**Palm-sized six-rotor toy drone**

**Who and why**
- First-time pilots from about eight years up, flying in a living room.
- They want it ready to fly, small enough for a pocket, and easy to put right after a crash.

**Targets**
- 200,000 a year. It is a cheap product: cost decides between workable answers.
- At most 110 mm across with the blades turning, and 25 mm high standing on a table.
- At most 30 g ready to fly.
- 0.08 h (just under five minutes) of hover per charge.
- Full thrust at least 1.5 times its weight.
- Takes a finger pressing on its top with 20 N, and 15 N as the charging plug is pushed in.
- Used indoors, 5 to 35 °C, over hard floors.
- Propellers are changed without tools.
- No wires on the outside.

**Must work with**
- Our present 2.4 GHz handset.
- Our present 5 V charging lead, which ends in a 2.0 x 0.6 mm barrel plug.

**Safety**
- Toy rules EN 71 and EN 62115. The battery may be reached only with a tool.

**How we make things**
- We mould small plastic parts and assemble electronics, and we buy in standard components.
- Our moulds open straight, without slides.
- Hand wiring is the bottleneck on the line, so keep it short. No wet glue: we have nowhere to let it cure.

## Design

**1. What the rotors must lift**

I set a mass budget of 22 g. Six small motors at 1.38 g and a 5.6 g battery take 13.9 g of it. With walls thick enough to mould, my estimate is 25.2 g, so each rotor carries 4.2 gf in hover. The brief's 1.5 times weight then means 6.3 gf a rotor at full throttle.

**2. How much rotor fits in 110 mm**

Six axes on a regular hexagon stand half a circle diameter apart. With 3 mm between blade tips, the limit allows a 75.3 mm circle and 34.7 mm propellers. Blade drag grows with the fifth power of size, so a 6 x 12 mm coreless motor would settle near 39,000 rpm and 0.82 A. Six would take 4.9 A, more than the battery's 4.4 A (220 mAh at 20 C).

I choose a 67 mm circle and 30.5 mm propellers.
- The motor runs free at 60,000 rpm and stalls at 1.2 mN·m. At 45,000 rpm it gives 1.2 x (1 - 45/60) = 0.3 mN·m, which is what this propeller takes.
- Shaft power is 0.0003 x 4,712 = 1.4 W. An ideal rotor of this size needs 0.43 W for 7 gf, so a rotor only 30 % as good still gives 7 gf.
- Three propellers turn each way, so their torques cancel. Rotor speed does all the steering, and there are no gears.

**3. The circuit board is the frame**

A moulded frame with a small board in the middle would need twelve motor leads of about 25 mm each, laid by hand. Instead, one star-shaped FR4 board, 1 mm thick, reaches all six motors, and its copper carries the current. Each lead is soldered to the board 6.3 mm from its motor's axis. The price is panel area, since a star fills only about a third of its rectangle.

The arms are 5.4 mm wide near the motor and 7.2 mm at 31 mm from it. A 20 N push puts 3.3 N on each foot if shared equally. The weakest section is on the side arms, 24 mm from the motor, where a screw hole leaves 3.8 mm of width. If the board bent alone, the stress there would be 3.3 x 24 / (3.8 x 1² / 6) = 125 MPa, under half of FR4's bending strength of some 300 MPa.

**4. The battery goes between the feet**

Above the board, which the motors alone would put at 11.5 mm, the 9.8 mm cell would reach 11.5 + 9.8 + 0.95 = 22.3 mm before any component had room. The space below, which the motors' length creates anyway, would stay empty. So the cell hangs under the board, in a slotted cage on the lower shell.
- Cage floor 0.6 to 1.5 mm above the table, cell to 11.3 mm, board from 13 to 14 mm.
- That is 2.5 mm higher than the motors need, so each foot stands on a stud 2.5 mm long.
- A 2.5 mm foam pad fills the 1.7 mm gap and holds the cell without wet glue.
- Inside, the cage is 23 mm long and 16.8 mm wide at its floor, for a 22 x 16 mm cell.
- Under an overload the cage lands on the table and spares the arms. I estimate that this starts near 22 N, still to be tested.

**5. Holding six motors without glue**

Each motor drops through a 6.3 mm hole in the board into a foot of the lower shell. Five crush ribs on a 5.8 mm circle grip the lowest 1.1 mm of the 6 mm can. A post carries the end cap, and a lip on the upper shell stands 0.1 mm above the can. Both leads run up a channel in the inboard leg and through a notch in the board, so the motor can go in only one way round. Four windows in each foot let air reach the can.

**6. Two shells from moulds without slides**

Both shells are ABS, with walls of about 0.9 to 1.1 mm. The lower shell's slots and windows are formed where the mould halves close on each other. Where those faces stand upright they lean 3°, so that they part without rubbing.

Ten spigots, 2.5 mm across, pass through 2.8 mm holes in the board and take 1.2 x 4 mm screws. Six screws sit 9 mm inboard of the motors and four flank the cage. Small domes over the arm screws are needed, because their pilot holes end at 16.2 mm and the arm covers at 16.1 mm.

The pod tips lie beyond the screws, so a loop clip ties each one. Its posts bend over 4.5 mm to pass a 0.3 mm catch: 1.5 x 1.1 x 0.3 / 4.5² = 2.4 % strain, which ABS takes for a few closings. The barb's upper face slopes at 60°, so the shell pulls off again once the screws are out.

**7. Propellers a child can change**

A screwed hub would need a tool. These are PA6, pressed on the 0.8 mm shaft over three crush ribs. The bore's floor stops the hub 0.2 mm above the motor's nose. The blades' lowest edges pass at 21 mm, 2.3 mm above the collars round the motors.

The two kinds differ only in blade slope, so in one colour they would be easy to mix up. Those that turn anticlockwise are orange and belong on the three collars with an orange ring. The black ones belong on the plain collars.

**8. Current, switching and charging**

- Full throttle takes 6 x 0.6 A plus about 0.1 A for the electronics: 3.7 A of the cell's 4.4 A, so the 20 C grade is enough.
- The slide switch is rated 50 mA, so it only works the gate of a main transistor switch.
- A blocked motor draws 2.2 A. The controller sees this at a shunt and stops the drives within 0.3 s.
- The charging jack has two legs through the board and two anchor tabs. The plug's 15 N on the legs alone is 15 / (2 x 0.5 x 0.25) = 60 MPa in shear, which metal legs bear.
- The aerial is a quarter-wave wire laid back under the canopy.

**Making**

- Shells: injection moulded ABS, one mould each. The upper one parts flat at its rim.
- Propellers: injection moulded PA6, one form and one colour for each direction.
- Board: etched, populated and routed in a panel. The router leaves inside corners of 0.5 mm radius or more.
- Pad: double-sided foam tape, cut on a steel-rule die.
- Bought: motors with leads, cell with protection board, jack, switch, screws, self-adhesive rings.

**Assembly and repair**

1. Solder jack, switch, aerial and cell leads to the board. Stick on the pad, then the cell.
2. Lower this into the lower shell.
3. Press in each motor from above and solder its two leads.
4. Snap on the upper shell, turn the craft over and drive ten screws.
5. Stick the orange rings on the front left, rear left and right collars. Press on the propellers, each kind on its own motors.

A motor can be changed from above with the propellers and the upper shell off, though used ribs grip the next one less. The cell lies under the board and its motors, so it is meant to last the toy's life.

**Check against the brief**

- Width: met, 67 + 30.5 = 97.5 mm.
- Height: met, 23.8 mm to the top of the hubs.
- Mass: met by estimate at 25.2 g, though 3.2 g over my own budget.
- Hover time: not shown. At 22 g and 8 W, the 0.67 Wh of an 8 mm cell of 180 mAh would last 0.083 h. But with that cell the craft weighs 24 g, power rises to about 9.1 W and the time falls to 0.073 h, or 4.4 minutes. Thinner shells would win it back, but they are harder to fill. So the cell has 220 mAh and is 8 x 220 / 180 = 9.8 mm thick. At 25.2 g, 0.81 Wh / 9.8 W = 0.083 h, only 4 % over the target on an estimated power, and at 12 C the cell gives less than its rated charge. A timed hover must confirm it; if it falls short, the shells must lose weight.
- Thrust: to be tested. Six times 7 gf over 25.2 g is 1.67.
- 20 N on top: open. The board's stress doubles to 250 MPa if only three feet touch the table, and the screw hole's edge raises it further. The shells' share must be worked out, and the side arms widened there if it is too small; the shells are to be tested.
- 15 N plug: legs met; solder joints to be tested.
- 5 to 35 °C: to be tested. Charging at 0.28 A, I estimate, would warm the rim beside the charger by just under 40 K. At 35 °C that is nearly 75 °C, where a child's fingers grip. So the charger is set to 0.14 A, for a rise of about 20 K, to some 55 °C. The price is a charge of at least 220 / 140 = 1.6 h.
- Propellers without tools: to be tested. There is nothing to undo, but the pull that frees a hub is unproven. The colours and the ringed collars show which kind goes where.
- Crashes on hard floors: drop tests must prove arms, clips and shafts. Repair is easy only for propellers: a motor takes ten screws and two soldered joints, so plug-in leads or a repair service must be agreed with the buyer.
- No outside wires, 5 V plug: met.
- Handset: radio link to be tested.
- Battery behind screws: met, by ten screws and slots only about 1.2 mm wide. The rest of EN 71 and EN 62115 is to be tested. The blades turn unguarded at up to 45,000 rpm, so their risk to eyes and fingers must be assessed, and guards added if it is too high.
- No slides, no wet glue: met. Hand wiring is down to twelve short motor leads, two cell leads and the aerial.
- Cost: not costed. The star board is the piece to watch.
- 200,000 a year: the line's time must be worked out for 15 x 200,000 = 3 million hand-soldered wires.
- Stopping a blocked rotor depends on firmware, which must be proven before release.

design.py (build123d, millimetres) builds the pieces and their assembly, and ends with product, the parts list, where each made piece names the folder of its shop programs. Its other words: bodies: what moves as one, the first standing still; joins: how the copies of a body hold; joints: a tree, each at 0 in the pose drawn; holds_by: the pair that keeps a setting, or hand, or load; stops: copies that meet at the end of a range; cables: drawn only; order: each copy with the way it comes from, and how far; show: about six seconds of the product at work; yearly: how many are made in a year; spec: the ratings, loads, sizes and flows of such a product; drives: what moves each axis; balances: it walks, flies, swims or balances. Part 1 of 2:

FILE: design.py
"""Nano hexacopter: a star-shaped circuit board between two moulded shells, with six direct drives.

The nose points to -y; +x is the craft's left.
"""
import math
from functools import cache

from build123d import *


# Layout: the rotors' axes form a regular hexagon
ROTOR_CIRCLE = 67
FRONT_ARM, SIDE_ARM, REAR_ARM = (-60, -65), (0, 18), (60, 73)  # left side: bearing of the axis, heading of the arm
BOARD_Z, BOARD_T = 13, 1
BOARD_TOP = BOARD_Z + BOARD_T
WALL = 0.9
DRAFT, SPIGOT_DRAFT = 1, 0.6
SHUT_OFF = 3  # lean of the edges of the lower shell's windows, where the mould's halves close on each other
RIB_RAMP = 3  # run to rise of a crush rib's lead-in
REACH = 0.5  # how far a shell's hollow runs on past its openings

# Arms: half widths at two distances from the motor, and (inset, height) of the contours of their covers
ARM_NECK, ARM_ROOT = (9, 2.7), (31, 3.6)
ARM_END = 6
FORK_R = {"nose": 2.5, "front": 2, "side": 0.7, "tail": 1}
WEB_FRONT, WEB_REAR = (-15.1, -17), 10.6  # where the web between the two fans of arms ends
UPPER_ARM = [(0, 0), (0.2, 0.7), (0.6, 1.4), (1.3, 1.9), (2.3, 2.1)]
LOWER_ARM = [(0, 0), (0.2, 0.8), (0.65, 1.6), (1.35, 2.2), (2.3, 2.4)]
UPPER_ARM_ROOM = [(0.9, -0.4), (1.3, 0.55), (2.1, 1.1)]
LOWER_ARM_ROOM = [(0.85, -0.4), (1.27, 0.75), (2.1, 1.5)]

# Pods: teardrop contours (height from the board, radius, length inboard, half width there)
POD_R = 5.4
UPPER_POD = [(0, POD_R, 9.2, 2.6), (1.6, 5.1, 8.3, 2.5), (3.15, 4.4, 7.2, 2.3), (3.4, 4.15, 6.9, 2.15)]
LOWER_POD = [(0, POD_R, 9.2, 2.6), (2, 5.05, 8.1, 2.5), (3.95, 4.4, 7, 2.3), (4.2, 4.2, 6.7, 2.15)]
UPPER_POD_ROOM = [(-REACH, 4.5, 7.6, 2.2), (1.3, 4.2, 7.2, 1.85), (2.3, 3.7, 6.6, 1.6)]
LOWER_POD_ROOM = [(-REACH, 4.55, 6.9, 2.45), (1.7, 4.2, 6.7, 2.05), (3.3, 3.65, 6.2, 1.7)]
POD_CORNER = 0.5
COLLAR_D, COLLAR_TOP, COLLAR_HOLE, COLLAR_EDGE = 8.1, 18.7, 4.7, 0.45
COLLAR_RING = (6.8, 5, 0.1)  # marks the collars of the anticlockwise propellers: diameter, bore, thickness
MOTOR_HOLE_D, COLLAR_SEAT_D, FOOT_SEAT_D = 6.3, 6.25, 6.1  # round the can in board and collar, and round its lower edge in the foot
MOTOR_PLAY = 0.1  # under the collar's lip
MOTOR_GRIP_D, MOTOR_GRIP_L = 5.8, 1.1  # over the crests of the foot's crush ribs
MOTOR_RIBS = (0, 69, 111, -111, -69)  # on the lands of three legs, clear of the leads

# Feet
FOOT_Z, FOOT_DRAFT, FOOT_EDGE = 2.5, 0.75, 0.35
LOBE_W, LOBE_R, OUTER_LOBE_R, FOOT_WAIST = 3.1, 4.7, 4.1, 5.4
STUD_D, STUD_HOLE = (2.6, 2.8), 1  # the studs make up the height that the cell needs beyond the motors
LEAD_CHANNEL_W, LEAD_CHANNEL_R = 1.5, 3.9  # width and reach at the foot's floor; the inboard leg is a wall larger
LEAD_FUNNEL = (0.5, 1)  # at the channel's mouth: flare, depth
LEAD_NOTCH_R = 4.1  # the leads pass the board in a notch over the channel, which clocks the motor
POST_D = 2.8  # carries the motor's end cap

# Loop clips at the pod tips, and the lamp windows under them
LOOP_R = 5.5
LOOP_T, LOOP_Z = 1, 9.7  # thick enough for the melt to fill the bar, and long enough to bend at that thickness
LOOP_W, LOOP_TOP = 7.4, 16.1
LOOP_WINDOW_W, LOOP_WINDOW_TOP = 4.8, 14.9
LOOP_ROOT_Z, LOOP_ROOT_R = 10.4, 1  # the pod's wall is notched behind each post, which bends from this rounded root
LOOP_LEAD_IN, LOOP_NOTCH_PLAY = 0.8, 0.15
LOOP_MOUTH = 0.2  # how far the bar's chamfer opens beyond the barb's tip
BARB_W, BARB_CATCH = 3.2, 0.3
BARB_PLAY, BARB_RAMP = 0.05, 60  # under the bar; the slope of its top lets the shell be pulled off again
LAMP_WINDOW = (2.6, 1.2)  # leaves a full wall's width beside each notch

# Canopy, chin and belly: y, half width at the rim, (x, height) of points up the flank to the shoulder, height of the crown
CANOPY = [
    (-19.7, 0.8, (0.75, 0.15), (0.65, 0.3), (0.5, 0.4), (0.35, 0.45), 0.5),
    (-19.1, 1.9, (1.7, 0.4), (1.35, 0.7), (0.95, 0.9), (0.6, 1.15), 1.25),
    (-17.9, 3.4, (3.1, 0.7), (2.5, 1.3), (1.7, 1.6), (1.1, 2.15), 2.35),
    (-16.3, 5.3, (4.8, 1.2), (3.9, 2.1), (2.8, 2.45), (2, 3.1), 3.5),
    (-14.3, 6.6, (6.05, 1.6), (5.1, 2.8), (3.9, 3.2), (3.1, 3.95), 4.7),
    (-11.5, 7.4, (6.8, 1.9), (5.9, 3.3), (4.8, 3.8), (3.9, 4.7), 5.8),
    (-8, 7.8, (7.2, 2), (6.3, 3.5), (5.2, 4.2), (4.3, 5.2), 6.4),
    (-4, 8, (7.4, 2), (6.4, 3.5), (5.4, 4.35), (4.5, 5.45), 6.6),
    (0, 8, (7.4, 1.9), (6.4, 3.4), (5.4, 4.35), (4.5, 5.5), 6.6),
    (4, 7.8, (7.2, 1.8), (6.2, 3.2), (5.2, 4.3), (4.3, 5.45), 6.35),
    (8, 7.3, (6.8, 1.6), (5.9, 3), (4.9, 4.1), (4.1, 5.25), 5.95),
    (11.5, 6.7, (6.3, 1.5), (5.5, 2.8), (4.6, 3.9), (3.8, 4.95), 5.5),
    (15, 6.1, (5.8, 1.4), (5.1, 2.6), (4.2, 3.7), (3.4, 4.65), 5.05),
    (18, 5.4, (5.15, 1.3), (4.6, 2.5), (3.9, 3.45), (3.1, 4.2), 4.6),
    (20.2, 4.4, (4.25, 1.2), (3.95, 2.3), (3.5, 3.2), (2.7, 3.85), 4.2),
    (21.5, 3.4, (3.35, 1.1), (3.2, 2.1), (3, 2.9), (2.4, 3.6), 3.95),
]
HOOD = [(y, 3, (2.97, 1.2), (2.93, 2.4), (2.9, 3.4), (2.87, 4.3), 4.6) for y in (17, CANOPY[-1][0])]  # level band over the jack
FLUTE_R = 1  # a shallow flute runs along each cheek: y, x and height of the centre of its round
FLUTE = [(-17, 4.9, 1.75), (-15, 5.5, 3.05), (-12.5, 6.1, 3.85), (-9, 6.55, 4.2), (-5, 6.7, 4.3), (-1, 6.8, 4.15), (3, 6.95, 4.1)]
CANOPY_BLEND = 1  # into the arms
CANOPY_WALL = 0.95
CHIN = [
    (-19.7, 0.8, (0.7, 0.15), (0.55, 0.3), (0.3, 0.4), 0.45),
    (-19.1, 1.9, (1.7, 0.35), (1.25, 0.65), (0.65, 0.9), 0.95),
    (-17.9, 3.4, (3, 0.6), (2.2, 1.15), (1.2, 1.5), 1.65),
    (-16.3, 5.3, (4.6, 0.9), (3.4, 1.7), (1.8, 2.2), 2.4),
    (-14.3, 6.5, (5.7, 1.1), (4.2, 2.1), (2.2, 2.8), 3),
]
BELLY = [
    (9.4, 6.9, (6.65, 1.6), (6.1, 3.4), (4.8, 4.5), 4.7),
    (12, 6.6, (6.35, 1.5), (5.8, 3.1), (4.6, 4.15), 4.35),
    (15, 6.1, (5.85, 1.3), (5.35, 2.8), (4.3, 3.7), 3.9),
    (18, 5.4, (5.2, 1.1), (4.75, 2.4), (3.9, 3.2), 3.35),
    (20.2, 4.55, (4.4, 1), (4.15, 2.1), (3.5, 2.8), 2.9),
    (21.2, 3.8, (3.7, 0.9), (3.5, 1.9), (3.1, 2.6), 2.7),
]
NOSE_FROM = -12
RAKE_FROM, RAKE = 14, 2.2  # the tail leans forward by RAKE degrees for each mm behind RAKE_FROM
EYE_AT, EYE_R = (3.3, -15.9), 0.85  # radius at the rim; the eyes are open, and the charge lamps shine through them
NOSE_RIM = [(0, -20.3, 2.2), (7.5, -14.5, 0)]  # the board's edge under the canopy: x, y, radius
TAIL_RIM = [(7.2, 8, 0), (5.65, 17.6, 10), (4, 21.5, 1.3)]
# Scallops on four arms: count, pitch, radius, depth
BREAK_OFF = (5, 0.9, 0.5, 0.18)
BREAK_OFF_FROM_MOTOR = 12

# Battery cage
CAGE_W, CAGE_L, CAGE_Y, CAGE_Z = 19, 24.8, -2.4, 0.6
CAGE_CORNER, CAGE_EDGE = 1.3, 0.8
CAGE_BLEND, CAGE_BLEND_Y = 0.6, [(-13.4, -5), (1, 8.6)]  # from its sides into the arms, ahead of the fork and behind it
CAGE_COVE = 0.3  # inside, round the floor
SLOT_ROWS, SLOT_PITCH, SLOT_W = 6, 3.6, 1.2
CAGE_DIMPLES = (15.4, 21.8, 0.9, 0.15)  # spacing across and along, diameter, depth
MID_SLOT_L, SIDE_SLOT_FROM, SIDE_SLOT_TOP = 5.4, 5, 6.6

# Screws: thread-forming
SCREW_HEAD = (2.3, 1)
SCREW_D, SCREW_L, SCREW_POINT = 1.2, 4, (0.2, 0.96)
ARM_SCREW_FROM_MOTOR = 9
CAGE_SCREW = (11.2, 8.4)
ARM_SEAT_Z, CAGE_SEAT_Z = 11.7, 11.4
HEAD_ROOM_D, SCREW_HOLE_D = 2.6, 1.4
PILOT_D, TIP_ROOM = 0.9, 0.5
SPIGOT_D, SPIGOT_HOLE_D, SPIGOT_SOCKET_D, SPIGOT_GAP = 2.5, 2.8, 2.8, 0.1  # through the board, into the lower shell
UPPER_BOSS_D, LOWER_BOSS_D = 4.1, 4.6
DOME, PIP = (1.55, 16.8), (0.8, 16.35)  # swellings over the screws: radius of the ball, top

# Motor: coreless, 6 x 12
MOTOR_D, MOTOR_L, MOTOR_TOP = 6, 12, 17.7
SHAFT_D, SHAFT_OUT = 0.8, 4.6
CAN_WALL, CAN_NOSE, TUBE_D, TUBE_L = 0.2, (2.2, 0.4), 1.9, 8.3
BUSH_D, BUSH_L, MAGNET_D, MAGNET_L = 1.5, 1.2, 4.2, 7
WINDING_D, WINDING_T, WINDING_Z = 5.3, 0.4, (-9.5, -0.8)
COMMUTATOR_D, COMMUTATOR_END, BRUSH_T = 1.4, -11, 0.15
THRUST_D, END_PLAY = 1.4, 0.1  # the propeller pulls the hub's thrust collar against the lower bush
CAP_IN, CAP_OUT = 0.8, 0.5
MOTOR_BOTTOM = MOTOR_TOP - MOTOR_L - CAP_OUT

# Propeller; the blade's stations are radius, chord, pitch angle, thickness
PROP_D, PROP_Z = 30.5, 18.3
HUB_D, HUB_H, HUB_BARREL = 3.8, 5.5, 4.1
HUB_BORE, HUB_GRIP_D, HUB_RIBS = 0.9, 0.74, 3  # crush ribs grip the shaft
HUB_DIMPLE = (0.7, 0.6)
BLADE_Z = 3.6
BLADE_EDGE = 0.24  # edges and back are thick enough for the melt to reach the tips
BLADE = [(1, 2.2, 25, 0.75), (3, 3, 25, 0.7), (5.5, 4, 22, 0.7), (8.5, 4.4, 20, 0.7), (11.3, 4.1, 16, 0.65),
         (13.4, 3.2, 14, 0.62), (14.7, 2, 13, 0.55), (PROP_D / 2, 0.7, 13, 0.35)]

# Cell, 3.7 V 220 mAh, and its pad
CELL, CELL_END = (16, 20, 9.8), (2, 6.3)  # the pouch; length and height of its protection board
CELL_TAPE_L, CELL_TAPE_T = 4.5, 0.05  # where the tape laps the pouch
CELL_Z = CAGE_Z + WALL
PAD, PAD_CORNER, PAD_Y = (6, 12, 2.5), 1, -5  # drawn free; the cell squeezes it by a third

# Tail: charging jack for a 2.0 x 0.6 barrel plug, and slide switch
JACK_W, JACK_H, JACK_Y, JACK_AXIS_Z = 4, 2.9, (14.2, 21.3), 15.1
JACK_NOSE = (3.7, 0.8)
JACK_BORE, JACK_PIN = (2.1, 5.5), 0.6
JACK_NOTCH_Y, JACK_PLAY = 20.2, 0.15
JACK_LEGS, JACK_LEG, JACK_HOLE_D = (1.1, 14.7), (0.5, 0.25, 1.5), 0.8  # two legs soldered through the board take the plug's leverage
JACK_TAB_Y, JACK_TAB = 18.95, (1, 1, 0.2)  # an anchor tab on each side
SWITCH, SWITCH_Y = (6.7, 2.6, 1.4), 18.25  # body, terminals, tabs and pegs of the MSK-12C02 / PCM12 pattern
SWITCH_PINS, SWITCH_TABS = (-2.25, 0.75, 2.25), (7.3, 2.2)
SWITCH_PEG_PITCH, SWITCH_PEG, SWITCH_HOLE_D = 3, (0.75, 0.5), 0.9
LEVER, SWITCH_TRAVEL = (1.3, 2.5, 1), 1.5  # the long lever, which stands 1 out of the belly
SWITCH_WINDOW, SWITCH_RELIEF = (5.4, 1.7), (2.7, 0.8, 18.55)  # in the tail: width, depth; in each flank: length, depth, y

# Wire holes in the board
MOTOR_PADS, MOTOR_WIRE_D = (-6.25, 0.75), 0.5
MOTOR_LEAD_EXIT = (-0.6, 1.75)  # from the end cap, on each side of the post
PLUS_SIDE = (-1, 1, -1, 1, -1, 1)  # which of each motor's two holes carries the cell's plus
CELL_PLUS, CELL_MINUS, CELL_WIRE_D = (0, 12.6), (-4, 12.4), 0.9
WIRE_BEND = 3  # least radius, in diameters
AERIAL_PAD, AERIAL_D = (2, -15.4), 0.5

UP, DOWN = 1, -1
BASE = (Align.CENTER, Align.CENTER, Align.MIN)
HANG = (Align.CENTER, Align.CENTER, Align.MAX)

# name, bearing of the axis, heading of the arm, sense seen from above (1: anticlockwise), angle of the blades at rest
ROTORS = [
    ("front left", *FRONT_ARM, 1, 35),
    ("left", *SIDE_ARM, -1, 92),
    ("rear left", *REAR_ARM, 1, -30),
    ("rear right", 180 - REAR_ARM[0], 180 - REAR_ARM[1], -1, 24),
    ("right", 180 - SIDE_ARM[0], 180 - SIDE_ARM[1], 1, 81),
    ("front right", 180 - FRONT_ARM[0], 180 - FRONT_ARM[1], -1, -39),
]


def pod_place(bearing, heading):
    """A pod's frame on the floor: x points outward along its arm."""
    return Location(Vector(ROTOR_CIRCLE / 2, 0).rotate(Axis.Z, bearing), (0, 0, heading))


def spot(place, x, y, z=0):
    return (place * Pos(x, y, z)).position


PODS = [pod_place(bearing, heading) for _, bearing, heading, _, _ in ROTORS]
ARM_SCREWS = [spot(pod, -ARM_SCREW_FROM_MOTOR, 0, ARM_SEAT_Z) for pod in PODS]
CAGE_SCREWS = [Vector(i * CAGE_SCREW[0], j * CAGE_SCREW[1], CAGE_SEAT_Z) for i in (1, -1) for j in (1, -1)]
SCREWS = CAGE_SCREWS + ARM_SCREWS


def rim(side):
    return BOARD_TOP if side == UP else BOARD_Z


def rounded_outline(corners, z=0):
    """A closed wire through corners (x, y, radius), each rounded to its own radius."""
    points = [Vector(x, y, z) for x, y, _ in corners]
    turns = []
    for k, (point, (_, _, r)) in enumerate(zip(points, corners)):
        back, on = (points[k - 1] - point).normalized(), (points[(k + 1) % len(points)] - point).normalized()
        half = math.acos(back.dot(on)) / 2
        middle = point + (back + on).normalized() * (r / math.sin(half) - r) if r else None
        turns.append((point + back * (r / math.tan(half)), middle, point + on * (r / math.tan(half))))
    edges = []
    for (start, middle, end), following in zip(turns, turns[1:] + turns[:1]):
        edges += [Edge.make_three_point_arc(start, middle, end)] if middle is not None else []
        edges.append(Edge.make_line(end, following[0]))
    return Wire(edges)


def both_sides(corners):
    """The corners of the left half, followed by their mirror images."""
    return corners + [(-x, y, r) for x, y, r in reversed(corners) if abs(x) > 1e-6]


def crossing(first, second):
    (a, b), (c, d) = first, second
    return a + (b - a) * ((c - a).cross(d - c).Z / (b - a).cross(d - c).Z)


def star_outline(inset=0, z=0):
    """The six arms and the web between them, drawn in by inset."""
    def flank(arm, side):
        return [spot(pod_place(*arm), -s, side * (half - inset)) for s, half in (ARM_NECK, ARM_ROOT)]

    def tip(arm, side):
        return crossing(flank(arm, side), [spot(pod_place(*arm), -ARM_END, y) for y in (0, 1)])

    front_web = [Vector(0, WEB_FRONT[1] + inset), Vector(NOSE_RIM[1][0], WEB_FRONT[0] + inset)]
    rear_web = [Vector(x, WEB_REAR - inset) for x in (0, 1)]
    corners, before = [(front_web[0], 0)], front_web
    for arm, fork in ((FRONT_ARM, "nose"), (SIDE_ARM, "front"), (REAR_ARM, "side")):
        corners += [(crossing(before, flank(arm, -1)), FORK_R[fork] + inset), (tip(arm, -1), 0), (tip(arm, 1), 0)]
        before = flank(arm, 1)
    corners.append((crossing(before, rear_web), FORK_R["tail"] + inset))
    return rounded_outline(both_sides([(p.X, p.Y, r) for p, r in corners]), z)


def teardrop(r, length, half, z=0):
    """A pod's contour: round outboard, tapering to a flat toward its arm."""
    touch = math.atan2(half, -length) - math.acos(r / math.hypot(length, half))
    x, y = r * math.cos(touch), r * math.sin(touch)
    taper_edges = rounded_outline([(x, y, 0), (-length, half, POD_CORNER), (-length, -half, POD_CORNER), (x, -y, 0)], z).edges()
    chord = taper_edges.sort_by(Axis.X)[-1]
    return Wire([e for e in taper_edges if e != chord] + [Edge.make_three_point_arc((x, -y, z), (r, 0, z), (x, y, z))])


def hull_section(row, side, wall=0):
    """A cross-section of canopy, chin or belly: two flanks and an arched crown. With wall, that of the hollow."""
    y, half, *points, crown = row
    rake = math.tan(math.radians(RAKE * max(y - RAKE_FROM, 0)))
    flank = [(half, 0), *points]
    if wall:
        y += wall * min(max((NOSE_FROM - y) / 6, 0), 0.7)  # keeps the wall where the nose slopes
        line = [Vector(p) for p in (*flank, (0, crown))]
        inward = [(b - a).normalized().rotate(Axis.Z, 90) for a, b in zip(line, line[2:])]
        inward[-1] = Vector(-0.5, -0.95)
        flank = [(half - wall, -wall / 3), *[tuple(p + way * wall)[:2] for p, way in zip(line[1:], inward)]]

    def at(x, height):
        return Vector(x, y - rake * height, rim(side) + side * height)

    left, right = ([at(way * x, height) for x, height in flank] for way in (1, -1))
    steps = [k / (len(flank) - 1) for k in range(len(flank))]
    return Wire([Edge.make_spline(left, parameters=steps), Edge.make_three_point_arc(left[-1], at(0, crown - 1.05 * wall), right[-1]),
                 Edge.make_spline(right[::-1], parameters=steps), Edge.make_line(right[0], left[0])])


def arms(contours, side):
    return Solid.make_loft([star_outline(inset, rim(side) + side * height) for inset, height in contours])


def pod_body(contours, side):
    return Solid.make_loft([teardrop(*sizes, rim(side) + side * height) for height, *sizes in contours])


def hull(rows, side, wall=0):
    return Solid.make_loft([hull_section(row, side, wall) for row in rows])


def pin(d, z0, z1, draft=DRAFT):
    """A round feature on the z axis, d across at z0, that narrows toward z1."""
    lean = abs(z1 - z0) * math.tan(math.radians(draft))
    return Solid.make_cone(d / 2, d / 2 - lean, abs(z1 - z0), Plane((0, 0, z0), x_dir=(1, 0, 0), z_dir=(0, 0, z1 - z0)))


def crush_rib(grip_d, bore_d, root, end):
    """A drafted V rib on the +x side of a bore, whose crest gives before the wall does. Beyond its end a ramp leads the mating piece in."""
    lean, way = abs(end - root) * math.tan(math.radians(DRAFT)), math.copysign(1, end - root)
    crest, back = grip_d / 2 - lean, bore_d / 2 + 0.1
    ramp = RIB_RAMP * (back - grip_d / 2)
    with BuildPart(mode=Mode.PRIVATE) as rib:
        with BuildSketch(Plane.XY.offset(root)):
            Polygon((crest, 0), (back, crest - back), (back, back - crest), align=None)
        extrude(amount=abs(end - root) + 2 * ramp, dir=(lean, 0, end - root))
        with BuildSketch(Plane.XZ):
            Polygon((0, end - way * RIB_RAMP * grip_d / 2), (2 * back, end + way * (ramp + RIB_RAMP * back)), (0, end + way * (ramp + RIB_RAMP * back)), align=None)
        extrude(amount=bore_d, both=True, mode=Mode.SUBTRACT)
    return rib.part


def upper_pod():
    with BuildPart() as pod:
        add(pod_body(UPPER_POD, UP))
        with BuildPart() as collar:
            add(pin(COLLAR_D, BOARD_TOP + UPPER_POD[1][0], COLLAR_TOP))
            fillet(collar.edges().sort_by(Axis.Z)[-1], COLLAR_EDGE)
        with BuildPart():  # the barb under the loop's bar
            with BuildSketch(Plane.XZ):
                tip, under, fall = LOOP_R + BARB_CATCH, LOOP_WINDOW_TOP - BARB_PLAY, BARB_CATCH * math.tan(math.radians(BARB_RAMP))
                Polygon((0, BOARD_TOP), (tip + 0.01, BOARD_TOP), (tip, under - fall), (LOOP_R - 2 * BARB_CATCH, under + 2 * fall), (0, under + 2 * fall), align=None)
            revolve(axis=Axis.Z)
            with Locations((POD_R, 0, BOARD_TOP)):
                Box(POD_R, BARB_W, LOOP_TOP, mode=Mode.INTERSECT)
    return pod.part


@cache
def upper_skin():
    """The upper shell's outside, as one solid standing on the board."""
    with BuildPart() as skin:
        add(hull(CANOPY, UP))
        add(arms(UPPER_ARM, UP))
        fillet([e for e in skin.new_edges if e.center().Z > BOARD_TOP + 0.1], CANOPY_BLEND)
        add(hull(HOOD, UP))
        for way in (1, -1):
            add(Solid.make_loft([Wire.make_circle(FLUTE_R, Plane((way * x, y, BOARD_TOP + height), x_dir=(way, 0, 0), z_dir=(0, way, 0)))
                                 for y, x, height in FLUTE]), mode=Mode.SUBTRACT)
        with Locations(*PODS):
            add(upper_pod())
        for (r, top), screws in ((DOME, ARM_SCREWS), (PIP, CAGE_SCREWS)):
            with Locations(*[(s.X, s.Y, top - r) for s in screws]):
                Sphere(r)
    return skin.part


def spigot_end(screw):
    return screw.Z + WALL + SPIGOT_GAP


@cache
def upper_hollow():
    """The room under the upper shell, with the openings that lead out of it"""
    with BuildPart() as room:
        add(hull(CANOPY[2:-1], UP, CANOPY_WALL))
        add(arms(UPPER_ARM_ROOM, UP))
        with Locations(*PODS):
            add(pod_body(UPPER_POD_ROOM, UP))
            add(pin(COLLAR_SEAT_D, BOARD_TOP + 1, MOTOR_TOP + MOTOR_PLAY, 0.5))
            add(pin(COLLAR_HOLE, MOTOR_TOP, COLLAR_TOP + REACH))
        with BuildSketch(Plane.XZ.offset(-JACK_Y[1] - 2 * REACH)):  # window for the jack
            with Locations((0, BOARD_TOP - REACH)):
                Trapezoid(JACK_W + 2 * JACK_PLAY + 0.15, REACH + JACK_H + JACK_PLAY, 90 - DRAFT, align=(Align.CENTER, Align.MIN))
        extrude(amount=JACK_Y[1] - JACK_Y[0] + 3 * REACH)
        with BuildSketch(Plane.XY.offset(BOARD_TOP - REACH)):
            with Locations(*[(way * EYE_AT[0], EYE_AT[1]) for way in (1, -1)]):
                RegularPolygon(EYE_R, 3, rotation=90)
        extrude(amount=CANOPY[4][-1], taper=DRAFT)
        with Locations(*[(s.X, s.Y, BOARD_Z) for s in SCREWS]):
            Cylinder(UPPER_BOSS_D / 2, COLLAR_TOP - BOARD_Z, align=BASE, mode=Mode.SUBTRACT)
    return room.part


def upper_spigots():
    """Ten spigots that locate the board and the lower shell, and take the screws"""
    with BuildPart() as spigots:
        for s in SCREWS:
            with Locations((s.X, s.Y)):
                add(pin(SPIGOT_D, BOARD_TOP, spigot_end(s), SPIGOT_DRAFT))
        chamfer(spigots.edges().filter_by(GeomType.CIRCLE).filter_by_position(Axis.Z, 0, BOARD_Z), 0.2)
    return spigots.part


def pilot_holes():
    with BuildPart() as holes:
        for s in SCREWS:
            with Locations((s.X, s.Y, s.Z + SCREW_L + TIP_ROOM)):
                Cylinder(PILOT_D / 2, s.Z + SCREW_L + TIP_ROOM - spigot_end(s), align=HANG)
    return holes.part


@cache
def make_upper_shell():
    with BuildPart() as shell:
        add(upper_skin())
        add(upper_hollow(), mode=Mode.SUBTRACT)
        add(upper_spigots())
        add(pilot_holes(), mode=Mode.SUBTRACT)
    return shell.part


def shut_off(height):
    """How far a window's edge leans over this height."""
    return height * math.tan(math.radians(SHUT_OFF))


def tip_cone():
    """The back of the loop's window and the front of the lamp's: it leans from the bar's inner edge to just outside the pod's rim."""
    return pin(2 * (LOOP_R + 0.01), LOOP_WINDOW_TOP, LOOP_Z, SHUT_OFF)


def loop_window():
    """The room inside a loop clip, open downward. Above the rim all its sides lean."""
    half, reach, depth = LOOP_WINDOW_W / 2 + 0.05, LOOP_R + LOOP_T + 1, BOARD_Z - LOOP_Z + 1
    with BuildPart() as window:
        with BuildSketch(Plane.XY.offset(BOARD_Z)):
            Rectangle(reach, 2 * half, align=(Align.MIN, Align.CENTER))
        extrude(amount=LOOP_WINDOW_TOP - BOARD_Z, taper=SHUT_OFF)
        add(tip_cone(), mode=Mode.SUBTRACT)
        with BuildSketch(Plane.YZ):
            with Locations((0, BOARD_Z)):
                Trapezoid(2 * (half + depth * math.tan(math.radians(DRAFT))), depth, 90 - DRAFT, align=(Align.CENTER, Align.MAX))
        extrude(amount=reach)
    return window.part


def loop_root(inside):
    """The inner side of a post, from the rim down round its root: radius, height, rounding."""
    return [(LOOP_R, BOARD_Z, 0), (LOOP_R - shut_off(BOARD_Z - LOOP_ROOT_Z), LOOP_ROOT_Z, LOOP_ROOT_R), (inside, LOOP_ROOT_Z, 0)]


def rim_ray(y):
    """A point well outside a pod, on the radius that crosses its rim at y."""
    return Vector(2 * POD_R, 0).rotate(Axis.Z, math.degrees(math.asin(y / POD_R)))


def loop_clip():
    """Two posts and a bar; the chamfer inside the bar rides over the barb."""
    inner, outer, heel = POD_R - 1.2, LOOP_R + LOOP_T, LOOP_Z - 0.5
    with BuildPart() as loop:
        with BuildSketch(Plane.XZ):
            corners = [(inner, heel), (outer - 0.05, heel), (outer, BOARD_Z), (outer - 0.05, LOOP_TOP), (LOOP_R + BARB_CATCH + LOOP_MOUTH, LOOP_TOP), (LOOP_R + 0.02, LOOP_TOP - LOOP_LEAD_IN)]
            make_face(rounded_outline([(r, z, 0) for r, z in corners] + loop_root(inner)).edges())
        revolve(axis=Axis.Z)
        with BuildSketch(Plane.YZ):
            half = LOOP_W / 2
            make_face(rounded_outline([(-half + 0.05, LOOP_Z - 1, 0), (half - 0.05, LOOP_Z - 1, 0), (half, BOARD_Z, 0), (half - 0.05, LOOP_TOP + 0.05, 0.9),
                                       (-half + 0.05, LOOP_TOP + 0.05, 0.9), (-half, BOARD_Z, 0)]).edges())
        extrude(amount=outer + 1, mode=Mode.INTERSECT)
        with BuildSketch():  # the posts' feet narrow and slope into the pod
            Polygon((0, 0), rim_ray(-half), rim_ray(half), align=None)
        extrude(amount=LOOP_TOP + 1, mode=Mode.INTERSECT)
        with BuildSketch(Plane.XZ):
            make_face(rounded_outline([(0, heel - 1, 0), (outer, heel - 1, 0), (outer, LOOP_Z + 1.7, 0), (outer - 1.7, LOOP_Z, 2), (0, heel - 0.5, 0)]).edges())
        extrude(amount=LOOP_W, both=True, mode=Mode.SUBTRACT)
        add(loop_window(), mode=Mode.SUBTRACT)
    return loop.part


def loop_notches():
    """Behind each post the pod's wall is cut down to the post's root, so that its whole length bends. The wall ends square beside it."""
    near, ray = LOOP_WINDOW_W / 2 - LOOP_NOTCH_PLAY, rim_ray(LOOP_W / 2 + LOOP_NOTCH_PLAY)
    with BuildPart() as notches:
        with BuildSketch(Plane.XZ):
            make_face(rounded_outline([*loop_root(0), (0, BOARD_Z, 0)]).edges())
        revolve(axis=Axis.Z)
        with BuildSketch(Plane.XY.offset(BOARD_Z)):
            Polygon(ray * (near / ray.Y), (ray.X, near), ray, align=None)
            mirror(about=Plane.XZ)
        extrude(amount=BOARD_Z - LOOP_Z, dir=(0, 0, -1), taper=SHUT_OFF, mode=Mode.INTERSECT)
    return notches.part


def rim_notch(width, length, depth):
    """A notch in the lower shell's rim, on the z axis; its sides lean, and its sizes hold half way down."""
    grown = 2 * shut_off(REACH + depth / 2)
    with BuildPart(mode=Mode.PRIVATE) as notch:
        with BuildSketch(Plane.XY.offset(BOARD_Z + REACH)):
            Rectangle(width + grown, length + grown)
        extrude(amount=-REACH - depth, taper=SHUT_OFF)
    return notch.part


def lobes(width, reaches):
    """Round-ended fingers from the motor's axis: outboard, to one side, inboard, to the other side."""
    with BuildSketch(mode=Mode.PRIVATE) as fingers:
        for k, reach in enumerate(reaches):
            if reach:
                with Locations(Rot(0, 0, 90 * k) * Pos((reach - width / 2) / 2, 0)):
                    SlotOverall(reach + width / 2, width)
    return fingers.sketch


def lower_pod():
    top = BOARD_Z - LOWER_POD[1][0] + 0.6
    grown = (top - FOOT_Z) * math.tan(math.radians(FOOT_DRAFT))
    with BuildPart() as pod:
        with BuildSketch(Plane.XY.offset(top)):
            add(lobes(LOBE_W + 2 * grown, (OUTER_LOBE_R + grown, LOBE_R + grown, 0, LOBE_R + grown)))
            add(lobes(LEAD_CHANNEL_W + 2 * (WALL + grown), (0, 0, LEAD_CHANNEL_R + WALL + grown, 0)))
            Circle(FOOT_WAIST / 2 + grown)
        extrude(amount=FOOT_Z - top, taper=FOOT_DRAFT)
        fillet(pod.edges().group_by(Axis.Z)[0], FOOT_EDGE)
        add(pod_body(LOWER_POD, DOWN))
        add(loop_clip())
        Cone(STUD_D[0] / 2, STUD_D[1] / 2, FOOT_Z, align=BASE)
        add(pin(STUD_HOLE + 0.05, 0, MOTOR_BOTTOM - WALL), mode=Mode.SUBTRACT)
    return pod.part


def lower_pod_hollow():
    """The motor's seat breaks through between the legs as four windows; the two side legs are cored out, and the inboard one takes the leads."""
    floor, mouth, (flare, depth) = FOOT_Z + WALL, BOARD_Z - LOWER_POD_ROOM[-1][0], LEAD_FUNNEL
    grown = (BOARD_Z - floor) * math.tan(math.radians(FOOT_DRAFT))
    can_end = MOTOR_TOP - MOTOR_L

    def seat(z):
        return FOOT_SEAT_D / 2 + shut_off(z - can_end)

    with BuildPart() as room:
        with BuildSketch(Plane.XY.offset(BOARD_Z)):
            add(lobes(LOBE_W - 2 * (WALL - grown), (0, LOBE_R - WALL + grown) * 2))
            add(lobes(LEAD_CHANNEL_W + 2 * grown, (0, 0, LEAD_CHANNEL_R + grown, 0)))
        extrude(amount=floor - BOARD_Z, taper=FOOT_DRAFT)
        with BuildSketch(Plane.XY.offset(mouth + 0.1)):
            add(lobes(LEAD_CHANNEL_W + 2 * flare, (0, 0, LEAD_CHANNEL_R + flare, 0)))
        extrude(amount=-depth, taper=math.degrees(math.atan(flare / depth)))
        with BuildSketch(Plane.XZ):  # a cone, so that the windows' edges lean, with a lead-in
            Polygon((0, floor), (seat(floor), floor), (seat(mouth - 0.4), mouth - 0.4), (seat(mouth) + 0.25, mouth + 0.2), (0, mouth + 0.2), align=None)
        revolve(axis=Axis.Z)
        with Locations(*[Rot(0, 0, bearing) for bearing in MOTOR_RIBS]):
            add(crush_rib(MOTOR_GRIP_D, 2 * seat(can_end + MOTOR_GRIP_L), FOOT_Z, can_end + MOTOR_GRIP_L), mode=Mode.SUBTRACT)
        add(pin(POST_D, FOOT_Z, MOTOR_BOTTOM), mode=Mode.SUBTRACT)
        add(pod_body(LOWER_POD_ROOM, DOWN))
        add(loop_notches())
        with BuildPart():
            with Locations((POD_R, 0)):
                add(rim_notch(POD_R - 1, *LAMP_WINDOW))
            add(tip_cone(), mode=Mode.INTERSECT)
    return room.part


def cage():
    with BuildPart() as box:
        with BuildSketch(Plane.XY.offset(CAGE_Z)):
            with Locations((0, CAGE_Y)):
                RectangleRounded(CAGE_W, CAGE_L, CAGE_CORNER)
        extrude(amount=BOARD_Z - CAGE_Z, taper=-DRAFT)
        fillet(box.edges().group_by(Axis.Z)[0], CAGE_EDGE)
    return box.part


def cage_room():
    """The cell's room. Its sides lean in beside the slots, from their tops down to the floor"""
    floor, knee = CAGE_Z + WALL, SIDE_SLOT_TOP + REACH

    def grown(z):
        return (z - floor) * math.tan(math.radians(DRAFT))

    with BuildPart() as room:
        for z, side in ((floor, grown(knee) - shut_off(knee - floor)), (knee, grown(knee)), (BOARD_Z + WALL, grown(BOARD_Z + WALL))):
            with BuildSketch(Plane.XY.offset(z)):
                with Locations((0, CAGE_Y)):
                    RectangleRounded(CAGE_W + 2 * (side - WALL), CAGE_L + 2 * (grown(z) - WALL), CAGE_CORNER - WALL + grown(z))
        loft(ruled=True)
        fillet(room.edges().group_by(Axis.Z)[0], CAGE_COVE)
    return room.part


def cage_slots():
    """One row: a slot in the floor, and two that wrap up the sides."""
    floor_cut = 2 * REACH + WALL
    with BuildPart() as slots:
        with BuildSketch(Plane.XY.offset(CAGE_Z - REACH)):
            SlotOverall(MID_SLOT_L, SLOT_W)
            with Locations(*[(way * (SIDE_SLOT_FROM + CAGE_W / 2) / 2, 0) for way in (1, -1)]):
                SlotOverall(CAGE_W / 2 - SIDE_SLOT_FROM, SLOT_W)
        extrude(amount=floor_cut)
        for way in (1, -1):
            with BuildSketch(Plane.YZ.offset(way * CAGE_W / 2)):
                half, lean = SLOT_W / 2 + 0.05, (SIDE_SLOT_TOP - CAGE_Z + REACH) * math.tan(math.radians(FOOT_DRAFT))
                make_face(rounded_outline([(-half, CAGE_Z - REACH, 0), (half, CAGE_Z - REACH, 0), (half - lean, SIDE_SLOT_TOP, 0.5), (lean - half, SIDE_SLOT_TOP, 0.5)]).edges())
            extrude(amount=WALL + 0.3, both=True)
    return slots.part


def cage_blend(way, start, end):
    """A cove between one side of the cage and the arms, which runs out at both ends."""
    def section(y, size):
        def at(out, down):
            return Vector(way * (CAGE_W / 2 + out), y, BOARD_Z - LOWER_ARM[-1][1] - down)

        wall, toe = at(0.05, 1.4 * size), at(0.2 + 1.2 * size, -0.2)
        return Wire([Edge.make_three_point_arc(wall, at(0.15 + 0.35 * size, 0.35 * size), toe), *Wire.make_polygon([toe, at(0.05, -0.6), wall], close=False).edges()])

    run_out = 2.5 * CAGE_BLEND
    return Solid.make_loft([section(start, CAGE_BLEND / 4), section(start + run_out, CAGE_BLEND), section(end - run_out, CAGE_BLEND), section(end, CAGE_BLEND / 4)], ruled=True)


@cache
def lower_skin():
    """The lower shell's outside, as one solid hanging from the board."""
    with BuildPart() as skin:
        add(cage())
        with Locations((0, CAGE_Y)):
            with GridLocations(0, SLOT_PITCH, 1, SLOT_ROWS):
                add(cage_slots(), mode=Mode.SUBTRACT)
            with Locations((0, 0, CAGE_Z)), GridLocations(*CAGE_DIMPLES[:2], 2, 2):
                Cylinder(CAGE_DIMPLES[2] / 2, 2 * CAGE_DIMPLES[3], mode=Mode.SUBTRACT)
        add(arms(LOWER_ARM, DOWN))
        add([cage_blend(way, *run) for way in (1, -1) for run in CAGE_BLEND_Y])
        add(hull(CHIN, DOWN))
        add(hull(BELLY, DOWN))
        with Locations(*PODS):
            add(lower_pod())
        with Locations(*SCREWS):
            Cylinder(HEAD_ROOM_D / 2, LOWER_POD[-1][0] - 1.5, align=HANG, mode=Mode.SUBTRACT)
    return skin.part


@cache
def lower_hollow():
    """The room over the lower shell, with the openings that lead out of it"""
    with BuildPart() as room:
        add(arms(LOWER_ARM_ROOM, DOWN))
        with Locations(*[(s.X, s.Y, BOARD_Z + 1) for s in SCREWS]):
            Cylinder(LOWER_BOSS_D / 2, BOARD_Z, align=HANG, mode=Mode.SUBTRACT)
        add(cage_room())
        add(hull([*CHIN[2:-1], (CHIN[-1][0] + 1, *CHIN[-1][1:])], DOWN, WALL))
        add(hull([(BELLY[0][0] - 1, *BELLY[0][1:]), *BELLY[1:-1]], DOWN, WALL))
        with Locations(*PODS):
            add(lower_pod_hollow())
        with Locations((0, BELLY[-1][0])):
            add(rim_notch(SWITCH_WINDOW[0], 2 * LEVER[1], SWITCH_WINDOW[1]))
        with Locations((0, SWITCH_RELIEF[2])):
            add(rim_notch(2 * BELLY[1][1], *SWITCH_RELIEF[:2]))
        with Locations(*SCREWS):
            Cylinder(SCREW_HOLE_D / 2, WALL + REACH, align=BASE)
        for s in SCREWS:
            with Locations((s.X, s.Y, s.Z + WALL)):
                Cylinder(SPIGOT_SOCKET_D / 2, BOARD_Z + REACH - s.Z - WALL, align=BASE)
    return room.part


@cache
def make_lower_shell():
    with BuildPart() as shell:
        add(lower_skin())
        add(lower_hollow(), mode=Mode.SUBTRACT)
    return shell.part


@cache
def board_outline():
    """The board's edge follows the shells' rims; the motors' holes are routed with it."""
    with BuildSketch() as outline:
        make_face(star_outline().edges())
        make_face(rounded_outline(both_sides(NOSE_RIM + TAIL_RIM)).edges())
        for pod in PODS:
            make_face(teardrop(*UPPER_POD[0][1:]).moved(pod).edges())
        offset(amount=0.6)  # the router leaves the inside corners round
        offset(amount=-0.6)
        with Locations((0, JACK_NOTCH_Y)):
            RectangleRounded(JACK_W + 2 * JACK_PLAY + 0.6, JACK_W, 0.5, align=(Align.CENTER, Align.MIN), mode=Mode.SUBTRACT)
        with Locations(*PODS):
            Circle(MOTOR_HOLE_D / 2, mode=Mode.SUBTRACT)
            RectangleRounded(LEAD_NOTCH_R, LEAD_CHANNEL_W, 0.5, align=(Align.MAX, Align.CENTER), mode=Mode.SUBTRACT)
        count, pitch, r, depth = BREAK_OFF
        for arm, side in ((FRONT_ARM, 1), (REAR_ARM, -1)):
            for s in (BREAK_OFF_FROM_MOTOR + k * pitch for k in range(count)):
                half = ARM_NECK[1] + (ARM_ROOT[1] - ARM_NECK[1]) * (s - ARM_NECK[0]) / (ARM_ROOT[0] - ARM_NECK[0])
                x, y, _ = spot(pod_place(*arm), -s, side * (half + r - depth))
                with Locations((x, y), (-x, y)):
                    Circle(r, mode=Mode.SUBTRACT)
    return outline.sketch


def make_frame_board():
    with BuildPart() as board:
        extrude(board_outline(), amount=BOARD_T, dir=(0, 0, 1))
        with Locations(*[(s.X, s.Y, BOARD_T) for s in SCREWS]):
            Hole(SPIGOT_HOLE_D / 2)
        with Locations((0, JACK_LEGS[1], BOARD_T)), GridLocations(2 * JACK_LEGS[0], 0, 2, 1):
            Hole(JACK_HOLE_D / 2)
        with Locations((0, SWITCH_Y, BOARD_T)), GridLocations(SWITCH_PEG_PITCH, 0, 2, 1):
            Hole(SWITCH_HOLE_D / 2)
    return board.part


def blade_plane(radius, pitch, sense):
    """A station of the blade on +x: local x runs along the chord to the leading edge, local y out of the blade's back."""
    chord = Vector(0, sense * math.cos(math.radians(pitch)), math.sin(math.radians(pitch)))
    return Plane((radius, 0, BLADE_Z), x_dir=chord, z_dir=(sense, 0, 0))


def blade(sense):
    sections = []
    for radius, chord, pitch, thickness in BLADE:
        at, land = blade_plane(radius, pitch, sense).from_local_coords, Vector(0, 0, BLADE_EDGE / 2)
        lead, trail = at((chord / 2, 0)), at((-chord / 2, 0))
        sections.append(Wire([Edge.make_line(trail - land, lead - land), Edge.make_line(lead - land, lead + land),
                              Edge.make_spline([lead + land, at((0.1 * chord, thickness - BLADE_EDGE / 2)), trail + land], parameters=[0, 0.4, 1]),
                              Edge.make_line(trail + land, trail - land)]))
    return Solid.make_loft(sections)


def propeller(sense):
    r, waist = HUB_D / 2, BLADE_Z - 1
    with BuildPart() as prop:
        with BuildSketch(Plane.XZ):
            with BuildLine():
                Polyline((HUB_DIMPLE[0] / 2 + 0.15, HUB_H), (0, HUB_H), (0, 0), (r - 0.05, 0), (r, waist), (r, HUB_BARREL))
                ThreePointArc((r, HUB_BARREL), (0.74 * r, HUB_BARREL + 0.6 * (HUB_H - HUB_BARREL)), (HUB_DIMPLE[0] / 2 + 0.15, HUB_H))
            make_face()
        revolve(axis=Axis.Z)
        with PolarLocations(0, 2):
            add(blade(sense))
        with Locations((0, 0, HUB_H)):
            Hole(HUB_DIMPLE[0] / 2, HUB_DIMPLE[1])
        Cylinder(HUB_BORE / 2, MOTOR_TOP + SHAFT_OUT - PROP_Z, align=BASE, mode=Mode.SUBTRACT)  # pressed on to its floor
        Cone(HUB_BORE / 2 + 0.3, HUB_BORE / 2, 0.4, align=BASE, mode=Mode.SUBTRACT)
        with PolarLocations(0, HUB_RIBS, start_angle=60):
            add(crush_rib(HUB_GRIP_D, HUB_BORE, HUB_BARREL, 1))
    return prop.part


def make_propeller_cw():
    return propeller(-1)


def make_propeller_ccw():
    return propeller(1)


def sleeve(outer, inner, z0, z1):
    with BuildPart(mode=Mode.PRIVATE) as tube:
        with BuildSketch(Plane.XY.offset(z0)):
            Circle(outer / 2)
            Circle(inner / 2, mode=Mode.SUBTRACT)
        extrude(amount=z1 - z0)
    return tube.part


def make_motor_can():
    """Drawn can with the tube that carries magnet and bushes. The motor's pieces have their origin in its front face."""
    with BuildPart() as can:
        Cylinder(MOTOR_D / 2, MOTOR_L, align=HANG)
        fillet(can.edges().sort_by(Axis.Z)[-1], 0.4)
        with Locations((0, 0, -2 * CAN_WALL)):
            Cylinder(MOTOR_D / 2 - CAN_WALL, MOTOR_L, align=HANG, mode=Mode.SUBTRACT)
        Cylinder(CAN_NOSE[0] / 2, CAN_NOSE[1], align=BASE)
        Cylinder(TUBE_D / 2, TUBE_L, align=HANG)
        Hole(BUSH_D / 2)
    return can.part


def make_motor_magnet():
    return sleeve(MAGNET_D, TUBE_D, -TUBE_L, MAGNET_L - TUBE_L)


def make_motor_bush():
    return sleeve(BUSH_D, SHAFT_D + 0.04, 0, BUSH_L)


def make_motor_cap():
    """End cap with the shaft's thrust seat and two wire brushes on posts, which lie sprung on the commutator."""
    floor, post = -MOTOR_L + CAP_IN, 1.9
    with BuildPart() as cap:
        with Locations((0, 0, -MOTOR_L)):
            Cylinder(MOTOR_D / 2 - CAN_WALL, CAP_IN, align=BASE)
            Cylinder(MOTOR_D / 2 - 0.1, CAP_OUT, align=HANG)
        with Locations((0, 0, floor)):
            Hole(SHAFT_D / 2 + 0.2, CAP_IN / 2)
            with PolarLocations(0, 2):
                with Locations((post, COMMUTATOR_D / 2 + BRUSH_T / 2)):
                    Box(0.6, 0.6, 1.1, align=BASE)
                with Locations((post / 2 - 0.3, COMMUTATOR_D / 2 + BRUSH_T / 2, 0.7)):
                    Box(post + 0.6, BRUSH_T, 2 * BRUSH_T)
    return cap.part

def make_motor_shaft():
    """Shaft with the winding's hub, its thrust collar and the commutator."""
    with BuildPart() as shaft:
        with Locations((0, 0, SHAFT_OUT)):
            Cylinder(SHAFT_D / 2, SHAFT_OUT + MOTOR_L - CAP_IN / 2, align=HANG)
        chamfer(shaft.edges().filter_by(GeomType.CIRCLE), 0.1)
        with Locations((0, 0, WINDING_Z[0])):
            Cylinder(WINDING_D / 2 - WINDING_T, 0.8, align=BASE)
            Cylinder(THRUST_D / 2, -TUBE_L - END_PLAY - WINDING_Z[0], align=BASE)
            Cylinder(COMMUTATOR_D / 2, WINDING_Z[0] - COMMUTATOR_END, align=HANG)
    return shaft.part


def make_motor_winding():
    return sleeve(WINDING_D, WINDING_D - 2 * WINDING_T, *WINDING_Z)


def make_cell():
    """The pouch. Its origin lies under the middle of the whole pack."""
    with BuildPart() as cell:
        with BuildSketch(Plane.XZ.offset((CELL[1] + CELL_END[0]) / 2)):
            RectangleRounded(CELL[0], CELL[2], 1.6, align=(Align.CENTER, Align.MIN))
        extrude(amount=CELL_TAPE_L - CELL[1])
        fillet(cell.faces().sort_by(Axis.Y)[0].edges(), 0.6)
        with BuildSketch(cell.faces().sort_by(Axis.Y)[-1]):
            RectangleRounded(CELL[0] - 2 * CELL_TAPE_T, CELL[2] - 2 * CELL_TAPE_T, 1.6 - CELL_TAPE_T)
        extrude(amount=CELL_TAPE_L)
    return cell.part


def make_cell_tape():
    """The protection board on the pouch's end, under tape that laps the pouch."""
    with BuildPart() as end:
        with BuildSketch(Plane.XZ.offset((CELL_END[0] - CELL[1]) / 2)):
            RectangleRounded(CELL[0], CELL[2], 1.6, align=(Align.CENTER, Align.MIN))
        extrude(amount=CELL_TAPE_L)
        extrude(end.faces().sort_by(Axis.Y)[-1], amount=2 * CELL_TAPE_T)
        with Locations((0, (CELL[1] - CELL_END[0]) / 2, 1)):
            Box(CELL[0] - 1, *CELL_END, align=(Align.CENTER, Align.MIN, Align.MIN))
        fillet(end.faces().sort_by(Axis.Y)[-1].edges(), 0.6)
        add(make_cell(), mode=Mode.SUBTRACT)
    return end.part


def make_cell_pad():
    with BuildPart() as pad:
        with BuildSketch():
            RectangleRounded(PAD[0], PAD[1], PAD_CORNER)
        extrude(amount=PAD[2])
    return pad.part


def make_jack():
    """Origin on the board's top face; the front drops into the board's notch."""
    axis = JACK_AXIS_Z - BOARD_TOP
    with BuildPart() as jack:
        with Locations((0, sum(JACK_Y) / 2)):
            Box(JACK_W, JACK_Y[1] - JACK_Y[0], JACK_H, align=BASE)
        with Locations((0, JACK_Y[1])):
            Box(JACK_W, JACK_Y[1] - JACK_NOTCH_Y - JACK_PLAY, BOARD_T - 0.1, align=(Align.CENTER, Align.MAX, Align.MAX))
        mouth = Plane((0, JACK_Y[1] + JACK_NOSE[1], axis), z_dir=(0, 1, 0))
        with Locations(mouth):
            Cylinder(JACK_NOSE[0] / 2 - 0.05, JACK_NOSE[1], align=HANG)
            CounterSinkHole(JACK_BORE[0] / 2, JACK_BORE[0] / 2 + 0.25, JACK_BORE[1])
        with Locations(mouth.offset(-1)):
            Cylinder(JACK_PIN / 2, JACK_BORE[1] - 1, align=HANG)
        with Locations((0, JACK_LEGS[1])), GridLocations(2 * JACK_LEGS[0], 0, 2, 1):
            Box(*JACK_LEG, align=HANG)
        with Locations((0, JACK_TAB_Y)), GridLocations(JACK_W + JACK_TAB[0], 0, 2, 1):
            Box(*JACK_TAB, align=BASE)
    return jack.part


def make_switch_body():
    """Origin on the board's underside."""
    with BuildPart() as body:
        Box(*SWITCH, align=HANG)
        with GridLocations(*SWITCH_TABS, 2, 2):
            Box(0.7, 0.4, 0.15, align=HANG)
        with Locations(*[(x, -SWITCH[1] / 2) for x in SWITCH_PINS]):
            Box(0.4, 1.8, 0.15, align=HANG)
        with GridLocations(SWITCH_PEG_PITCH, 0, 2, 1):
            Cylinder(SWITCH_PEG[0] / 2, SWITCH_PEG[1], align=BASE)
        with Locations((0, SWITCH[1] / 2, -SWITCH[2] / 2)):
            Box(LEVER[0] + SWITCH_TRAVEL, SWITCH[1], LEVER[2] + 0.1, mode=Mode.SUBTRACT)
            with Locations((0, -SWITCH[1] / 2 + 0.3)):
                Box(LEVER[0] + SWITCH_TRAVEL + 1.2, 1.1, LEVER[2] + 0.1, mode=Mode.SUBTRACT)
    return body.part


def make_switch_lever():
    with BuildPart() as lever:
        with Locations((0, 0.3, -SWITCH[2] / 2)):
            Box(LEVER[0] + 1.1, 1, LEVER[2])
            Box(LEVER[0], SWITCH[1] / 2 - 0.3 + LEVER[1], LEVER[2], align=(Align.CENTER, Align.MIN, Align.CENTER))
    return lever.part


def make_screw():
    with BuildPart() as screw:
        Cylinder(SCREW_HEAD[0] / 2, SCREW_HEAD[1], align=BASE)
        fillet(screw.edges().sort_by(Axis.Z)[-1], 0.45)
        Cylinder(SCREW_D / 2, SCREW_L - SCREW_POINT[1], align=HANG)
        with Locations((0, 0, -SCREW_L)):
            Cone(SCREW_POINT[0] / 2, SCREW_D / 2, SCREW_POINT[1], align=BASE)
        with BuildSketch(Plane.XY.offset(SCREW_HEAD[1])):  # cross recess
            Rectangle(1.4, 0.35)
            Rectangle(0.35, 1.4)
        extrude(amount=-0.6, mode=Mode.SUBTRACT)
    return screw.part


def make_collar_ring():
    return sleeve(*COLLAR_RING[:2], 0, COLLAR_RING[2])


if __name__ == "__main__":
    motors = [pod * Pos(0, 0, MOTOR_TOP) for pod in PODS]
    hubs = [Pos(pod.position + Vector(0, 0, PROP_Z)) * Rot(0, 0, rotor[4]) for pod, rotor in zip(PODS, ROTORS)]
    can, magnet, bush, cap = make_motor_can(), make_motor_magnet(), make_motor_bush(), make_motor_cap()
    shaft, winding, screw, ring = make_motor_shaft(), make_motor_winding(), make_screw(), make_collar_ring()
    cw, ccw = make_propeller_cw(), make_propeller_ccw()
    assembly = Compound(children=[
        Location() * make_lower_shell(),  # Lower shell-1
        Location() * make_upper_shell(),  # Upper shell-1
        Pos(0, 0, BOARD_Z) * make_frame_board(),  # Frame board-1
        *[place * can for place in motors],  # Motor can
        *[place * magnet for place in motors],  # Motor magnet
        *[place * Pos(0, 0, z) * bush for place in motors for z in (CAN_NOSE[1] - BUSH_L, -TUBE_L)],  # Motor bush
        *[place * cap for place in motors[0::2]],  # Green motor cap
        *[place * cap for place in motors[1::2]],  # Blue motor cap
        *[place * shaft for place in motors],  # Motor shaft
        *[place * winding for place in motors],  # Motor winding
        *[place * ccw for place in hubs[0::2]],  # Propeller CCW
        *[place * cw for place in hubs[1::2]],  # Propeller CW
        Pos(0, CAGE_Y, CELL_Z) * make_cell(),  # Cell-1
        Pos(0, CAGE_Y, CELL_Z) * make_cell_tape(),  # Cell end-1
        Pos(0, PAD_Y, BOARD_Z - PAD[2]) * make_cell_pad(),  # Cell pad-1
        Pos(0, 0, BOARD_TOP) * make_jack(),  # Charging jack-1
        Pos(0, SWITCH_Y, BOARD_Z) * make_switch_body(),  # Switch body-1
        Pos(SWITCH_TRAVEL / 2, SWITCH_Y, BOARD_Z) * make_switch_lever(),  # Switch lever-1
        *[Pos(s) * Rot(180, 0, 0) * screw for s in SCREWS],  # Screw
        *[pod * Pos(0, 0, COLLAR_TOP) * ring for pod in PODS[0::2]],  # Collar ring
    ])

# The motor is sold in two senses, told apart by cap and leads; one name stands for both
MOTOR = "0612 coreless drone motor with end cap, 0.8 x 4.6 shaft, 3.7 V, 60000 rpm free, 0.6 A at 45000 rpm"
LIPO = "lithium polymer pouch cell 981620, 3.7 V, 220 mAh, 20 C (40 C for seconds), 22 long with protection board, with leads"
SLIDE_SWITCH = "slide switch SPDT MSK-12C02, 6.7 x 2.6, 1.5 mm travel, lever 2.5, right angle, surface mount, 12 V 50 mA"
MOTOR_RPM, MOTOR_RATED, MOTOR_STALL = 45000, 0.0003, 0.0012  # at full throttle with its propeller; N m


def propeller_copy(k):
    return f"Propeller {'CCW' if ROTORS[k][3] > 0 else 'CW'}-{k // 2 + 1}"


def motor_copies(k):
    return [f"Motor can-{k + 1}", f"Motor magnet-{k + 1}", f"Motor bush-{2 * k + 1}", f"Motor bush-{2 * k + 2}",
            f"{'Green' if ROTORS[k][3] > 0 else 'Blue'} motor cap-{k // 2 + 1}", f"Motor shaft-{k + 1}", f"Motor winding-{k + 1}"]


def cable(d, colour, points):
    return {"d": d, "finish": f"{colour} plastic", "through": [["frame", [round(v, 2) for v in at], [round(v, 3) for v in way]] for at, way in points]}


def half_turn(start, end, way):
    """A wire's half circle between two points at one height, which sets out upward (UP) or downward (DOWN)."""
    across = (end - start) / 2
    return [(start, Vector(0, 0, way)), (start + across + Vector(0, 0, way * across.length), across.normalized()), (end, Vector(0, 0, -way))]


def motor_lead(k, side):
    """From the end cap, round under the can, up the inboard leg and the board's notch, and over into its hole from above."""
    leg = Vector(-(MOTOR_D + MOTOR_WIRE_D) / 2 - 0.02, side * (MOTOR_WIRE_D / 2 + 0.01))
    start, hole = (Vector(x, side * y) for x, y in (MOTOR_LEAD_EXIT, MOTOR_PADS))
    low, high = Vector(0, 0, MOTOR_BOTTOM), Vector(0, 0, BOARD_TOP)
    way = half_turn(start + low, leg + low, DOWN) + half_turn(leg + high, hole + high, UP)
    colour = (("black", "white") if ROTORS[k][3] > 0 else ("blue", "red"))[side == PLUS_SIDE[k]]
    return cable(MOTOR_WIRE_D, colour, [(spot(PODS[k], *at), heading.rotate(Axis.Z, ROTORS[k][2])) for at, heading in way])


def cell_lead(colour, hole, lane):
    """From the far corner of the cell's end, across the belly and up into its hole: long enough to be soldered with the cell lying beside the board."""
    r, slant, end = WIRE_BEND * CELL_WIRE_D, Vector(-1, 1).normalized(), Vector(*hole, BOARD_Z)
    start = Vector(CELL[0] / 2 - 1, CAGE_Y + (CELL[1] - CELL_END[0]) / 2 + (lane + 0.6) * CELL_WIRE_D, CELL_Z + 1 + CELL_END[1])
    return cable(CELL_WIRE_D, colour, [(start, (-0.8, 0, 0.6)), (end - slant * r - Vector(0, 0, r), slant), (end, (0, 0, 1))])


def aerial():
    """A quarter-wave wire, laid back under the canopy's crown."""
    x, y = AERIAL_PAD
    return cable(AERIAL_D, "white", [((x, y, BOARD_TOP), (0, 0.3, 0.95)), ((x, y + 3.5, BOARD_TOP + 3.2), (0, 0.9, 0.4)),
                                     ((x, y + 12, BOARD_TOP + 4.4), (0, 1, 0)), ((x, y + 28, BOARD_TOP + 3.3), (0, 1, -0.1))])


def spin(turns):
    return {name: sense * 360 * turns for name, _, _, sense, _ in ROTORS}


SIX = range(len(ROTORS))
product = {
    "name": "Nano hexacopter",
    "yearly": 200000,
    "pieces": {
        "Lower shell": {"folder": "lower_shell", "material": "ABS", "finish": "#1c1c1e plastic"},
        "Upper shell": {"folder": "upper_shell", "material": "ABS", "finish": "#1c1c1e plastic"},
        "Frame board": {"folder": "frame_board", "material": "FR4", "finish": "#d8d0b4 plastic"},
        "Propeller CW": {"folder": "propeller_cw", "material": "PA6", "finish": "#2c2c30 plastic"},
        "Propeller CCW": {"folder": "propeller_ccw", "material": "PA6", "finish": "#e8702a plastic"},
        "Cell pad": {"folder": "cell_pad", "material": "foam", "finish": "black foam"},
        "Motor can": {"bought": MOTOR, "material": "steel, nickel plated", "finish": "nickel", "grams": 0.46},
        "Motor magnet": {"bought": MOTOR, "material": "neodymium magnet", "finish": "dark grey", "grams": 0.52},
        "Motor bush": {"bought": MOTOR, "material": "sintered bronze", "finish": "bronze", "grams": 0.01},
        "Green motor cap": {"bought": MOTOR, "material": "PA6", "finish": "#7fb562 plastic", "grams": 0.05},
        "Blue motor cap": {"bought": MOTOR, "material": "PA6", "finish": "#2f78b0 plastic", "grams": 0.05},
        "Motor shaft": {"bought": MOTOR, "material": "stainless steel", "finish": "steel", "grams": 0.08},
        "Motor winding": {"bought": MOTOR, "material": "copper", "finish": "copper", "grams": 0.25},
        "Cell": {"bought": LIPO, "material": "foil pouch, lithium polymer", "finish": "silver foil", "grams": 5.2},
        "Cell end": {"bought": LIPO, "material": "circuit board under polyimide tape", "finish": "#d99a22 plastic", "grams": 0.4},
        "Charging jack": {"bought": "DC barrel socket 2.0 x 0.6, two through-hole legs and two anchor tabs, 5 V 1 A", "material": "PA6", "finish": "black plastic", "grams": 0.15},
        "Switch body": {"bought": SLIDE_SWITCH, "material": "zinc steel", "finish": "zinc steel", "grams": 0.08},
        "Switch lever": {"bought": SLIDE_SWITCH, "material": "pom", "finish": "#3a3a3c plastic", "grams": 0.01},
        "Screw": {"bought": f"TAPPING {SCREW_D}x{SCREW_L}", "finish": "nickel"},
        "Collar ring": {"bought": "self-adhesive film ring 6.8 x 5 x 0.1, orange", "material": "polyester film", "finish": "#e8702a plastic", "grams": 0.002},
    },
    "bodies": {
        "frame": ["Lower shell-1"],
        **{f"{ROTORS[k][0]} rotor": [f"Motor shaft-{k + 1}", f"Motor winding-{k + 1}", propeller_copy(k)] for k in SIX},
        "switch lever": ["Switch lever-1"],
    },
